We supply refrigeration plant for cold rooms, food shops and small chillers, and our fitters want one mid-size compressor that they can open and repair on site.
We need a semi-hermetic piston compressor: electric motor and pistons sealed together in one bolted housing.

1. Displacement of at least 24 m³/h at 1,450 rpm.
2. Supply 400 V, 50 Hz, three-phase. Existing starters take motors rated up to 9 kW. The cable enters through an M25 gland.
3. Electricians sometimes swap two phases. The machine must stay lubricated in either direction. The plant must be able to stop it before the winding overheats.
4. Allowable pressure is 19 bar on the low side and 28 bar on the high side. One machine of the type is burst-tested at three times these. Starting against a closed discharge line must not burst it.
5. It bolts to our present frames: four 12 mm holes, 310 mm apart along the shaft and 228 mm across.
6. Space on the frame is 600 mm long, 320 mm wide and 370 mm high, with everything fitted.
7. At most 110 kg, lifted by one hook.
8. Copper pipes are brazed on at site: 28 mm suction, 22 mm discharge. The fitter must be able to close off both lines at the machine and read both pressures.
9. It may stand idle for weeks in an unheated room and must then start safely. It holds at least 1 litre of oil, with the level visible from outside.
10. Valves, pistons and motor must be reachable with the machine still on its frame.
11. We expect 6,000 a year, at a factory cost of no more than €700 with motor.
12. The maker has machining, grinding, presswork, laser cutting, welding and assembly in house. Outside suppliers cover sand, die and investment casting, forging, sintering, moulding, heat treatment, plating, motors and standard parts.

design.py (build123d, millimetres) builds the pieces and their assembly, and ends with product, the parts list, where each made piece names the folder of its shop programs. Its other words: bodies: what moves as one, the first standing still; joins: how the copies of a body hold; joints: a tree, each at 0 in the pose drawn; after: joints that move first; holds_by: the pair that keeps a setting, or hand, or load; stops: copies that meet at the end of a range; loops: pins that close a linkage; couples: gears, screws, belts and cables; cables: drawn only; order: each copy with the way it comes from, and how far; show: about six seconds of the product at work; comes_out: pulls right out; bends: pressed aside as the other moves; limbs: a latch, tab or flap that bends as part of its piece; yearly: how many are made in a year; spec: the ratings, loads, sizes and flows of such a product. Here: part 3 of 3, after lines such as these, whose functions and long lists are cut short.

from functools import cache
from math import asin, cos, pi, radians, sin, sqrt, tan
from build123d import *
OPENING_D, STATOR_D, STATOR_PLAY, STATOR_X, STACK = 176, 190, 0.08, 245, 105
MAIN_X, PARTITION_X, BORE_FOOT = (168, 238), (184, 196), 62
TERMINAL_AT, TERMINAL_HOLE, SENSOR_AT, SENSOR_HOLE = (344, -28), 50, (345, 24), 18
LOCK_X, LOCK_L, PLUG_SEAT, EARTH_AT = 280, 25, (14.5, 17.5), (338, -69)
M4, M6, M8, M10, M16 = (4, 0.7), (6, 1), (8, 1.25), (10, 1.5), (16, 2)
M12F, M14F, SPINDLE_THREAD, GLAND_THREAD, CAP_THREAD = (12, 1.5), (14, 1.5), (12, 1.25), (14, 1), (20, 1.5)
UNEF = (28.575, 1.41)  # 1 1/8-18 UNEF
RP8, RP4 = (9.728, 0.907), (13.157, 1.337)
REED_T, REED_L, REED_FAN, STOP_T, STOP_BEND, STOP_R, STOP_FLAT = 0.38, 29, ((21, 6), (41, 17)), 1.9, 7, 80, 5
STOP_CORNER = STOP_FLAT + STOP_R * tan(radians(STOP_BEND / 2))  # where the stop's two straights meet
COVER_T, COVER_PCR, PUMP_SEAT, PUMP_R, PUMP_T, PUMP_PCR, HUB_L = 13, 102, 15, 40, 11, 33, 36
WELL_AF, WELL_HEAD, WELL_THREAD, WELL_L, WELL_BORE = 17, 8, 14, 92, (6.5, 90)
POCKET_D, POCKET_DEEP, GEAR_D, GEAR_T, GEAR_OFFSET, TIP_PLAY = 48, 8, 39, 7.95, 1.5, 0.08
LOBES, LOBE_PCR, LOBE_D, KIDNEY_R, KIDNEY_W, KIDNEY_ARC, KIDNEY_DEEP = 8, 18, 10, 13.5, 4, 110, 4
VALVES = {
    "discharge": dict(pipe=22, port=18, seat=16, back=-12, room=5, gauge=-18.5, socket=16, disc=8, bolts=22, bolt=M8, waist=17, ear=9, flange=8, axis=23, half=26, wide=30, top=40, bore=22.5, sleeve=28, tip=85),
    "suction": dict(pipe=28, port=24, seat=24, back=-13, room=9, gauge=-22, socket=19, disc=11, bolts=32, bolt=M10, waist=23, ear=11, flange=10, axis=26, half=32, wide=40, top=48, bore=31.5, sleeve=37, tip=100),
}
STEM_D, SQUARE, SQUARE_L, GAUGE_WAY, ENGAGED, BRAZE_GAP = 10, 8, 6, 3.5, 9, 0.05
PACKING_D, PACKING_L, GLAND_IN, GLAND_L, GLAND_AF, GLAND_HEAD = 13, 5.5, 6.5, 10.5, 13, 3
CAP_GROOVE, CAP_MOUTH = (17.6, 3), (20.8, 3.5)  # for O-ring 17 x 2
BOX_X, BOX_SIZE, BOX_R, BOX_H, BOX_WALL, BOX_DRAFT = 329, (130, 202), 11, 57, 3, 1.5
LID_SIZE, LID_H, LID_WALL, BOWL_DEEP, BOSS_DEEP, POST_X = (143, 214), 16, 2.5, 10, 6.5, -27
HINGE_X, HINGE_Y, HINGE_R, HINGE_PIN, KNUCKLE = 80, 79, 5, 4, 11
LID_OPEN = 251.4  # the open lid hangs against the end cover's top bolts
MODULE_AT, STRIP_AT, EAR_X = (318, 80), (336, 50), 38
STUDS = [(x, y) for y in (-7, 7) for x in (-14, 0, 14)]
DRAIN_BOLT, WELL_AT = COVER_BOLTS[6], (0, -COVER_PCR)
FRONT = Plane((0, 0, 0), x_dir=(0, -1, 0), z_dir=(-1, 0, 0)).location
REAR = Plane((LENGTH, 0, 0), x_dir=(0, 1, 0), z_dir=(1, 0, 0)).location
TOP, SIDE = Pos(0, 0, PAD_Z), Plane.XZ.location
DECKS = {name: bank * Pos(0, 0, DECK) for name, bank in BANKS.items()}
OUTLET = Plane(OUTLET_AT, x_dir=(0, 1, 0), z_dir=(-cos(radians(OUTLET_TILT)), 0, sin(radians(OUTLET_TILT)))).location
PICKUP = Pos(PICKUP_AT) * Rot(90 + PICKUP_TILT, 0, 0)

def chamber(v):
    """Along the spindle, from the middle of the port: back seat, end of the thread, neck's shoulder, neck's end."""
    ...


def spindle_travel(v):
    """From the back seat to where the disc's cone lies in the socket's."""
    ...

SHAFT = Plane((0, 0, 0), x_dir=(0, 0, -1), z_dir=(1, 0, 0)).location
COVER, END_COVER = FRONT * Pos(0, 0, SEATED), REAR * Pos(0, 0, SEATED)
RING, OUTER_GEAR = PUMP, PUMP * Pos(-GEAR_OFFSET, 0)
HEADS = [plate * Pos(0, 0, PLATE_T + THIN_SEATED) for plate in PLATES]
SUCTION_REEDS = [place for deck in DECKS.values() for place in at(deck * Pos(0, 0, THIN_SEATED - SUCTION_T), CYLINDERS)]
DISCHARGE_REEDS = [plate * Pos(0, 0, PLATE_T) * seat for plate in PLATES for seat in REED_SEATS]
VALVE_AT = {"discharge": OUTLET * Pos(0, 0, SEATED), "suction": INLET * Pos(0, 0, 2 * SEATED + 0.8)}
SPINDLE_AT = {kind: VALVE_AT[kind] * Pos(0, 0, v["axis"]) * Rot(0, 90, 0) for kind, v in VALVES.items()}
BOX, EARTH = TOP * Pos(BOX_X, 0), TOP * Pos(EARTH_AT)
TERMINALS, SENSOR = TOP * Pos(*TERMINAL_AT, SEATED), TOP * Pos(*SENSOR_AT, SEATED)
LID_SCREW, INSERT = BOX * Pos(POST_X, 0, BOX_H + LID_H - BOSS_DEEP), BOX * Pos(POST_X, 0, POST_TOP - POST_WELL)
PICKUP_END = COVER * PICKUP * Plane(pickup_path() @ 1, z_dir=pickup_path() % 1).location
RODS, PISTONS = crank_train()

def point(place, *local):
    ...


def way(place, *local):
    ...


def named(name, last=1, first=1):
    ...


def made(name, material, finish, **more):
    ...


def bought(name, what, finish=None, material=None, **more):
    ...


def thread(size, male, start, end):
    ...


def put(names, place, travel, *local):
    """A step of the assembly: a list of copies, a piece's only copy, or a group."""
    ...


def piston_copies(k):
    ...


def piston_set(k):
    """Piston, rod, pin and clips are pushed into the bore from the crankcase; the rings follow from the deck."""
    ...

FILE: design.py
def head_steps(k):
    """Bank k, from the dowels to the bolts."""
    deck, reeds = list(DECKS.values())[k - 1], range(4 * k - 3, 4 * k + 1)
    plate = [{"put": [f"Valve plate-{k}"]}, *(put([f"{name}-{n}" for n in reeds], deck, 20) for name in ("Reed pin", "Discharge reed", "Reed stop", "Reed screw"))]
    return [put(named("Dowel", 4 * k + 1, 4 * k - 2), deck, 20), put(named("Suction reed", 2 * k, 2 * k - 1), deck, 20), put([f"Deck gasket-{k}"], deck, 20), {"group": f"plate {k}", "steps": plate},
            put(f"@plate {k}", deck, 40), put([f"Head gasket-{k}"], deck, 30), {"group": f"head {k}", "steps": [{"put": [f"Cylinder head-{k}"]}, put(named("Port plug", 2 * k + 1, 2 * k), deck, 20, 1, 0, 0)]},
            put(f"@head {k}", deck, 60), put(named("Head bolt", 7 * k, 7 * k - 6) + named("Short head bolt", 2 * k, 2 * k - 1), deck, 70)]


def valve_steps(kind, k):
    name, axis, flange = kind.capitalize(), SPINDLE_AT[kind], VALVE_AT[kind]
    steps = [{"put": [f"{name} valve body-1"]}, put(f"{name} spindle", axis, 150), put(f"{name} socket", axis, 30),
             *(put([f"{piece}-{k}"], axis, 50, 0, 0, -1) for piece in ("Spindle packing", "Valve gland", "Cap O-ring", "Valve cap")), put([f"Gauge port-{k}"], flange, 20)]
    return [{"group": kind, "steps": steps}, put(f"@{kind}", flange, 60), put(named(f"{name} valve screw", 2), flange, 50)]


def wire(finish, d, *run):
    """A lead through points, each followed by its direction."""
    return {"d": d, "finish": finish, "through": [["frame", p, heading] for p, heading in zip(run[::2], run[1::2])]}


PAINT, PLASTIC, IRON, STEEL = "#85878a paint", "#7c7e81 plastic", "cast iron", "free-cutting steel 11SMnPb30"  # the iron is EN-GJL-250
GEAR_STEEL = "alloy steel 42CrMo4"
FIBRE = "rubber NBR"
LID_TURNS = 2880  # frees the lid screw from its insert; its retaining washer then keeps it in the lid
HERE, UPWARD = Pos(), [0, 0, 1]
REED_LIMBS = [
    *({"name": f"suction reed {k}", "of": f"Suction reed-{k}", "box": [[-16, -26, -1], [16, 32, 1]], "at": point(p, 0, -26, 0), "axis": way(p, -1, 0, 0), "range": [0, 2.5]} for k, p in enumerate(SUCTION_REEDS, 1)),
    *({"name": f"discharge reed {k}", "of": f"Discharge reed-{k}", "box": [[STOP_CORNER, -7, -1], [REED_L + 7, 7, 1]], "at": point(p, STOP_CORNER, 0, REED_T), "axis": way(p, 0, -1, 0), "range": [0, STOP_BEND]} for k, p in enumerate(DISCHARGE_REEDS, 1)),
]
SPINDLE_TURNS = {kind: round(360 * spindle_travel(v) / SPINDLE_THREAD[1]) for kind, v in VALVES.items()}

product = {
    "name": "Semi-hermetic refrigeration compressor",
    "yearly": 6000,
    "pieces": {
        **made("Housing", IRON, PAINT, inside=IRON),
        **made("Bearing cover", IRON, PAINT, threads=[thread(M14F, False, (*WELL_AT, COVER_T), (*WELL_AT, 0))]),
        **made("End cover", IRON, PAINT), **made("Cylinder head", IRON, PAINT), **made("Pump cover", STEEL, PAINT),
        **made("Crankshaft", "ductile iron", "steel"), **made("Connecting rod", "aluminium A380", "aluminium"), **made("Piston", "aluminium A356", "aluminium"),
        **made("Piston pin", "case-hardening steel 16MnCr5", "steel"), **made("Thrust washer", "steel C45", "steel"), **made("Rotor washer", "mild steel S235", "steel"),
        **made("Inner gear", GEAR_STEEL, "steel"), **made("Outer gear", GEAR_STEEL, "steel"), **made("Reversing ring", "phosphor bronze", "bronze"),
        **made("Pump spring", "spring steel", "steel", flexible=True), **made("Pickup tube", "mild steel S235", "steel"),
        **made("Valve plate", "steel C45", "steel"), **made("Reed stop", "steel C45", "steel"),
        **made("Suction reed", "spring steel", "steel", flexible=True), **made("Discharge reed", "spring steel", "steel", flexible=True),
        **{k: v for name in ("Deck", "Head", "Bearing cover", "End cover", "Discharge", "Suction", "Terminal", "Sensor") for k, v in made(f"{name} gasket", FIBRE, "dark grey rubber").items()},
        **{k: piece for kind, v in VALVES.items() for k, piece in {
            **made(f"{kind.capitalize()} valve body", "ductile iron", PAINT, threads=[
                thread(size, male, (a, 0, v["axis"]), (b, 0, v["axis"])) for size, male, a, b in (
                    (SPINDLE_THREAD, False, v["back"] - v["room"], chamber(v)[3] + GLAND_IN + PACKING_L), (GLAND_THREAD, False, chamber(v)[3], chamber(v)[3] + GLAND_IN),
                    (CAP_THREAD, True, chamber(v)[3], chamber(v)[2] - CAP_GROOVE[1]))]),
            **made(f"{kind.capitalize()} spindle", "alloy steel 42CrMo4", "blackened steel", threads=[thread(SPINDLE_THREAD, True, v["back"] - 3, chamber(v)[1])]),
            **made(f"{kind.capitalize()} socket", "steel C45", PAINT)}.items()},
        **made("Valve cap", "aluminium A380", PAINT, threads=[thread(CAP_THREAD, False, CAP_MOUTH[1], 14)]),
        **made("Valve gland", "brass C360", "brass", threads=[thread(GLAND_THREAD, True, 1.5, GLAND_L - GLAND_HEAD - 1.5)]),
        **made("Heater well", STEEL, "zinc steel", threads=[thread(M14F, True, -2.5, -WELL_THREAD)]),
        **made("Terminal box", "PC-ABS V0", PLASTIC), **made("Box lid", "PC-ABS V0", PLASTIC),
        **made("Lid seal", "foam", "black rubber"), **made("Base seal", "foam", "black rubber"),  # closed-cell EPDM, self-adhesive on one side
        **made("Star link", "brass C260", "brass"), **made("Rating plate", "aluminium 1050-H14", "white paint"),
        **bought("Stator", "stator of a built-in 4-pole motor 400 V 3-phase 7.5 kW, with PTC thermistors", "copper", "steel", grams=16000),
        **bought("Rotor", "squirrel-cage rotor of the built-in motor 7.5 kW", "steel", "steel", grams=7200),
        **bought("Bearing bush", "wrapped plain bearing bush ISO 3547 35 x 39 x 30, steel-backed bronze", "bronze", "phosphor bronze"),
        **bought("Compression ring", "piston ring 55 x 2", "blackened steel", IRON, flexible=True), **bought("Oil ring", "oil scraper piston ring 55 x 2.5", "blackened steel", IRON, flexible=True),
        **bought("Pin circlip", "circlip DIN 472 15 x 1", "blackened steel", "spring steel", flexible=True),
        **bought("Stator key", "parallel key DIN 6885 A 8 x 7 x 32", "steel", "steel C45"),
        **bought("Rotor key", "parallel key DIN 6885 A 8 x 7 x 32", "steel", "steel C45"), **bought("Pump key", "parallel key DIN 6885 A 3 x 3 x 6", "steel", "steel C45"),
        **bought("Cover bolt", "ISO4017 M10x30", PAINT), **bought("Head bolt", "ISO4017 M10x55", PAINT), **bought("Short head bolt", "ISO4017 M10x50", PAINT),  # class 10.9, 75 Nm
        **bought("Drain seal", "sealing ring DIN 7603 A 10 x 16 x 1", PAINT, "copper"), **bought("Well seal", "sealing ring DIN 7603 A 14 x 18 x 1.5", "tin", "copper"),
        **bought("Rotor spring washer", "spring lock washer DIN 128 A 16", "steel", "spring steel"), **bought("Terminal spring washer", "spring lock washer DIN 128 A 5", "zinc steel", "spring steel"),
        **bought("Pump bolt", "ISO4017 M6x20", PAINT), **bought("Feedthrough bolt", "ISO4017 M6x16"), **bought("Rotor bolt", "ISO4017 M16x40"),
        **bought("Discharge valve screw", "ISO4762 M8x20", PAINT), **bought("Suction valve screw", "ISO4762 M10x25", PAINT),
        **bought("Reed screw", "ISO4762 M4x8"), **bought("Box screw", "ISO4762 M6x12"), **bought("Module screw", "ISO4762 M4x12"),  # each with a locking coat to DIN 267-27
        **bought("Earth screw", "ISO4762 M6x12"), **bought("Lid screw", "ISO7045 M6x20", "zinc steel"),
        **bought("Sealing washer", "NYLON M6"), **bought("Retaining washer", "polyamide retaining washer for M6, 9 x 0.5", "white plastic", "PA6", flexible=True),
        **bought("Washer", "ISO7089 M6"), **bought("Terminal nut", "ISO4032 M5", "brass"), **bought("Insert", "INSERT M6x12"),
        **bought("Lock washer", "serrated lock washer DIN 6798 A 6.4", "zinc steel", "spring steel"), **bought("Earth lug", "ring cable lug DIN 46234 6-2.5", "tin", "copper"),
        **bought("Dowel", "ISO2338 3x8"), **bought("Reed pin", "ISO2338 2.5x6"), **bought("Hinge pin", "grooved pin ISO 8742 4 x 32, knurled in its middle third", "stainless steel", "stainless steel 304"),
        **bought("Pump O-ring", "ORING 50x2", material="rubber CR"), **bought("Cap O-ring", "ORING 17x2", material="rubber HNBR"),
        **bought("Spindle packing", "PTFE stem packing 10 x 13 x 5.5 with steel backing ring", "white plastic", "PTFE"),
        **bought("Stator screw", "cone-point set screw ISO 4027 M8 x 25 with locking coat", "blackened steel", "steel", threads=[thread(M8, True, 0, 3 - LOCK_L)]),
        **bought("Screw plug", "screw plug DIN 908 M12 x 1.5 with seal", "zinc steel", "steel", threads=[thread(M12F, True, 0, -12)]),
        **bought("Port plug", "hexagon taper plug R 1/8", PAINT, "steel", threads=[thread(RP8, True, 3, -6)]),
        **bought("Filler plug", "hexagon taper plug R 1/4", PAINT, "steel", threads=[thread(RP4, True, 3, -9)]),
        **bought("Gauge port", "flare gauge port R 1/8 x 7/16-20 UNF with cap", "zinc steel", "steel", threads=[thread(RP8, True, 1, -5)]),
        **bought("Sight glass", "oil sight glass 1 1/8-18 UNEF with seal", "zinc steel", "steel", threads=[thread(UNEF, True, 0, -12)]),
        **bought("Lifting eye", "lifting eye bolt DIN 580 M10", PAINT, "steel", threads=[thread(M10, True, 0, -17)]),
        **bought("Relief valve", "screw-in relief valve cartridge M12 x 1.5 with seal, 28 bar", "brass", "brass", threads=[thread(M12F, True, 0, -13)]),
        **bought("Oil return valve", "press-in flap check valve 16 x 12, opens at 1 mbar", "brass", "brass"),
        **bought("Suction strainer", "flanged mesh strainer 28 mm", "stainless steel", "stainless steel 304"), **bought("Oil strainer", "mesh suction strainer for 8 mm tube", "stainless steel", "stainless steel 304"),
        **bought("Terminal plate", "hermetic six-stud motor terminal plate 400 V 25 A, with phase barriers and push-on tabs inside", "zinc steel", "steel", threads=[thread((5, 0.8), True, (*p, 28), (*p, 16)) for p in STUDS]),
        **bought("Sensor feedthrough", "hermetic two-pin thermistor feedthrough terminal", "zinc steel", "steel"),
        **bought("Protection module", "thermistor motor protection relay 230 V", "black plastic", "PA6", grams=170), **bought("Terminal strip", "terminal strip, 6 ways, 250 V, wired from above", "white plastic", "PA6", grams=40),
    },
    "bodies": {
        "frame": ["Housing-1"],
        "shaft": [f"{name}-1" for name in ("Crankshaft", "Rotor", "Rotor key", "Thrust washer", "Rotor washer", "Rotor spring washer", "Rotor bolt", "Pump key", "Inner gear")],
        "ring": ["Reversing ring-1", "Pump spring-1"], "outer gear": ["Outer gear-1"],
        **{f"rod {k}": [f"Connecting rod-{k}"] for k in range(1, 5)},
        **{f"piston {k}": piston_copies(k) for k in range(1, 5)},  # pin and rings are free to creep round
        **{f"{kind} spindle": [f"{kind.capitalize()} spindle-1"] for kind in VALVES},
        "lid": ["Box lid-1", "Lid seal-1"], "lid screw": ["Lid screw-1", "Sealing washer-1", "Retaining washer-1"],
    },
    "joins": [
        ["Bearing bush-1", "Bearing cover-1", "press"], ["Bearing bush-2", "Housing-1", "press"], ["Bearing bush-3", "Housing-1", "press"], ["Oil return valve-1", "Housing-1", "press"],
        ["Pickup tube-1", "Bearing cover-1", "press"], ["Oil strainer-1", "Pickup tube-1", "crimp"],
        *([dowel, "Bearing cover-1", "press"] for dowel in ("Dowel-1", "Dowel-10")), *([dowel, "Housing-1", "press"] for dowel in named("Dowel", 9, 2)),  # tapped in lightly, and shut in by ring, cover and valve plates
        *([f"Reed pin-{n}", f"Valve plate-{(n + 3) // 4}", "press"] for n in range(1, 9)),
        *([f"{kind.capitalize()} socket-1", f"{kind.capitalize()} valve body-1", "solder"] for kind in VALVES),  # brass braze by torch, before the packing goes in
        ["Lid seal-1", "Box lid-1", "glue"], ["Base seal-1", "Terminal box-1", "glue"], ["Retaining washer-1", "Lid screw-1", "press"],
        *([f"Pin circlip-{n}", f"Piston-{(n + 1) // 2}", "snap"] for n in range(1, 9)), *([f"{ring}-{k}", f"Piston-{k}", "snap"] for ring in ("Compression ring", "Oil ring") for k in range(1, 5)),
        ["Insert-1", "Terminal box-1", "press"],  # melted in hot
        *([pin, "Terminal box-1", "press"] for pin in named("Hinge pin", 2)), ["Rating plate-1", "Housing-1", "glue"],
    ],
    "joints": [
        {"name": "crank", "type": "hinge", "on": "frame", "moves": "shaft", "at": point(SHAFT, 0, 0, MAIN_X[0] + 15), "axis": [1, 0, 0]},
        # the ring only turns together with shaft and gears, when the motor starts the other way round
        {"name": "reversal", "type": "hinge", "on": "frame", "moves": "ring", "at": point(RING, 0, 0, GEAR_T / 2), "axis": [-1, 0, 0], "range": [0, 180], "holds_by": "load"},
        {"name": "oil pump", "type": "hinge", "on": "ring", "moves": "outer gear", "at": point(OUTER_GEAR, 0, 0, GEAR_T / 2), "axis": [1, 0, 0]},
        *({"name": f"big end {k}", "type": "hinge", "on": "shaft", "moves": f"rod {k}", "at": point(p), "axis": [1, 0, 0]} for k, p in enumerate(RODS, 1)),
        *({"name": f"stroke {k}", "type": "slide", "on": "frame", "moves": f"piston {k}", "at": point(p), "axis": way(p)} for k, p in enumerate(PISTONS, 1)),
        *({"name": f"{kind} valve", "type": "screw", "on": "frame", "moves": f"{kind} spindle", "at": point(p, 0, 0, VALVES[kind]["back"] - VALVES[kind]["room"] - ENGAGED), "axis": way(p), "pitch": SPINDLE_THREAD[1], "range": [0, SPINDLE_TURNS[kind]]} for kind, p in SPINDLE_AT.items()),
        {"name": "lid", "type": "hinge", "on": "frame", "moves": "lid", "at": point(BOX, HINGE_X, 0, BOX_H), "axis": [0, 1, 0], "range": [0, LID_OPEN], "after": {"lid screw": LID_TURNS}, "holds_by": "hand"},
        {"name": "lid screw", "type": "screw", "on": "frame", "moves": "lid screw", "at": point(LID_SCREW), "axis": UPWARD, "pitch": M6[1], "range": [0, LID_TURNS], "comes_out": True},
    ],
    "loops": [{"between": [f"rod {k}", f"piston {k}"], "at": point(p), "axis": [1, 0, 0]} for k, p in enumerate(PISTONS, 1)],
    "couples": [{"follows": "oil pump", "drive": "crank", "ratio": (LOBES - 1) / LOBES, "between": ["Outer gear-1", "Inner gear-1"]}],
    "stops": [
        *({"joint": f"{kind} valve", "at": turns, "between": [f"{kind.capitalize()} spindle-1", f"{kind.capitalize()} {piece}-1"]} for kind in VALVES for turns, piece in ((0, "valve body"), (SPINDLE_TURNS[kind], "socket"))),
        *({"joint": "lid", "at": angle, "between": ["Box lid-1", other]} for angle, other in ((0, "Terminal box-1"), (LID_OPEN, "Cover bolt-17"))),
        *({"joint": "reversal", "at": angle, "between": ["Reversing ring-1", "Dowel-1"]} for angle in (0, 180)),
    ],
    "limbs": REED_LIMBS,
    "bends": [["Pump spring-1", "Outer gear-1"]],
    "cables": [  # the plant brings the supply, through its fuses, overload relay and contactor and a gland, to the three free studs and the earth screw
        *(wire(f"{colour} plastic", 3, point(HERE, STATOR_X + STACK + 7 + 5 * (y > 0), TERMINAL_AT[1] + x, sqrt(86**2 - (TERMINAL_AT[1] + x) ** 2)), UPWARD, point(TERMINALS, x, y, -12), UPWARD) for (x, y), colour in zip(STUDS, ("black", "blue", "red") * 2)),
        *(wire("black plastic", 1.5, point(HERE, STATOR_X + STACK + 8, SENSOR_AT[1] + x, sqrt(86**2 - (SENSOR_AT[1] + x) ** 2)), UPWARD, point(SENSOR, x, 0, -10), UPWARD) for x in (-3.5, 3.5)),
        *(wire("orange plastic", 1.5, point(SENSOR, x, 0, 18), UPWARD, point(TOP, SENSOR_AT[0] - 3 + x, MODULE_AT[1] - 16, 40), [0, 1, 0]) for x in (-3.5, 3.5)),
        *(wire(f"{colour} plastic", 2, point(TOP, MODULE_AT[0] + 5 * k, MODULE_AT[1] - 16, 45), [0, -1, 0], point(TOP, STRIP_AT[0] - 15 + 10 * k, STRIP_AT[1], BOX_WALL + 18), [0, 0, -1]) for k, colour in enumerate(("brown", "blue", "black", "black"))),
        wire("green and yellow plastic", 3, point(EARTH, -16, 0, 3.1), [-1, 0, 1], point(TOP, BOX_X + POST_X + 14, 0, 36), [0, 1, 0], point(TOP, STRIP_AT[0] - 25, STRIP_AT[1], BOX_WALL + 18), [0, 0, -1]),
    ],
    "order": [
        {"put": ["Housing-1"]}, put(["Bearing bush-2"], FRONT, 220), put(["Bearing bush-3", "Oil return valve-1"], REAR, 230), put("Relief valve", OUTLET, 100),
        *(step for k in (4, 3, 2, 1) for step in piston_set(k)),
        put("Crankshaft", FRONT, 360),  # the loose rods are swung aside for the next piston, and onto each eccentric in turn
        put("Bearing cover gasket", FRONT, 40),
        {"group": "cover", "steps": [{"put": ["Bearing cover-1"]}, put("Bearing bush", REAR, 40), put(["Dowel-1", "Dowel-10"], FRONT, 20), put("Pickup tube", COVER * PICKUP, 20), put("Oil strainer", PICKUP_END, 20)]},
        {"put": ["@cover"], "path": [[-56, 0, 0], [0, 0, 16], [-120, 0, 0]]},  # held high until the strainer is over the sump
        put(["Drain seal-1", "Well seal-1"], FRONT, 20), put(named("Cover bolt", 13) + ["Heater well-1"], FRONT, 110), {"put": ["Pump key-1"], "path": [[0, 3, 0], [-20, 0, 0]]},
        *(put(name, FRONT, 20) for name in ("Reversing ring", "Pump spring", "Inner gear", "Outer gear", "Pump O-ring", "Pump cover")), put(named("Pump bolt", 5) + ["Port plug-1"], FRONT, 30),
        *head_steps(1), *head_steps(2),
        {"group": "stator", "steps": [{"put": ["Stator-1"]}, put("Stator key", HERE, 20, 0, 1, 0)]},
        put("@stator", REAR, 200), put("Stator screw", TOP, 60), put("Screw plug", TOP, 20), put("Thrust washer", REAR, 180), put("Rotor key", HERE, 20, 0, 1, 0),
        *(put(name, REAR, 190) for name in ("Rotor", "Rotor washer", "Rotor spring washer", "Rotor bolt")),
        put(["Terminal gasket-1", "Sensor gasket-1"], TOP, 20), put(["Terminal plate-1", "Sensor feedthrough-1"], TOP, 30), put(named("Feedthrough bolt", 6), TOP, 40),
        put("End cover gasket", REAR, 20), put("End cover", REAR, 40), put(named("Cover bolt", 27, 14), REAR, 50),
        put("Suction gasket", REAR, 20), put("Suction strainer", REAR, 70), put(["Suction gasket-2"], REAR, 20), *valve_steps("suction", 2),
        put("Discharge gasket", OUTLET, 20), *valve_steps("discharge", 1),
        put(["Sight glass-1", "Filler plug-1", "Rating plate-1"], SIDE, 30), put("Lifting eye", TOP, 30),
        {"group": "box", "steps": [{"put": ["Terminal box-1"]}, put("Insert", TOP, 30), put("Base seal", TOP, 20, 0, 0, -1)]}, put("@box", TOP, 50), put(named("Washer", 5, 2), TOP, 80), put(named("Box screw", 4), TOP, 80),
        put(["Protection module-1", "Terminal strip-1", "Star link-1", "Lock washer-1"], TOP, 80), put("Earth lug", TOP, 80), put(["Washer-1", *named("Terminal spring washer", 6)], TOP, 80),
        put(named("Module screw", 4) + named("Terminal nut", 6) + ["Earth screw-1"], TOP, 80),
        {"group": "lid", "steps": [{"put": ["Box lid-1"]}, put("Lid seal", TOP, 30, 0, 0, -1), put("Sealing washer", TOP, 20), put("Lid screw", TOP, 30), put("Retaining washer", TOP, 20, 0, 0, -1)]},
        put("@lid", TOP, 40), put("Hinge pin", SIDE, 40), put(["Hinge pin-2"], SIDE, 40, 0, 0, -1),
    ],
    "show": [{"move": {"crank": 1440}, "seconds": 4, "steady": True}, {"move": {"lid screw": LID_TURNS}, "seconds": 1}, {"move": {"lid": 130}, "seconds": 1.5}],
    "spec": {
        "size": [540, 290, 320], "grams": 96000, "volts": 400, "watts": 7500,
        "loads": [{"in": "Housing-1", "bar": 19}, {"in": "Cylinder head-1", "bar": 28}, {"joint": "crank", "newton_metres": 50}, {"on": "Lifting eye-1", "newtons": 950, "way": UPWARD}],
        "flows": [
            {"of": "refrigerant vapour", "bar": 19, "in": point(SPINDLE_AT["suction"], 0, 0, VALVES["suction"]["half"] + 20), "out": point(HEADS[0], 0, 25, 8), "open": {"suction valve": 0}, "shut": {"suction valve": SPINDLE_TURNS["suction"]}, "bore": 14},
            {"of": "refrigerant vapour", "bar": 28, "in": point(HEADS[0], -48, 37, 8), "out": point(SPINDLE_AT["discharge"], 0, 0, VALVES["discharge"]["half"] + 20), "open": {"discharge valve": 0}, "shut": {"discharge valve": SPINDLE_TURNS["discharge"]}, "bore": 14},
        ],
    },
}
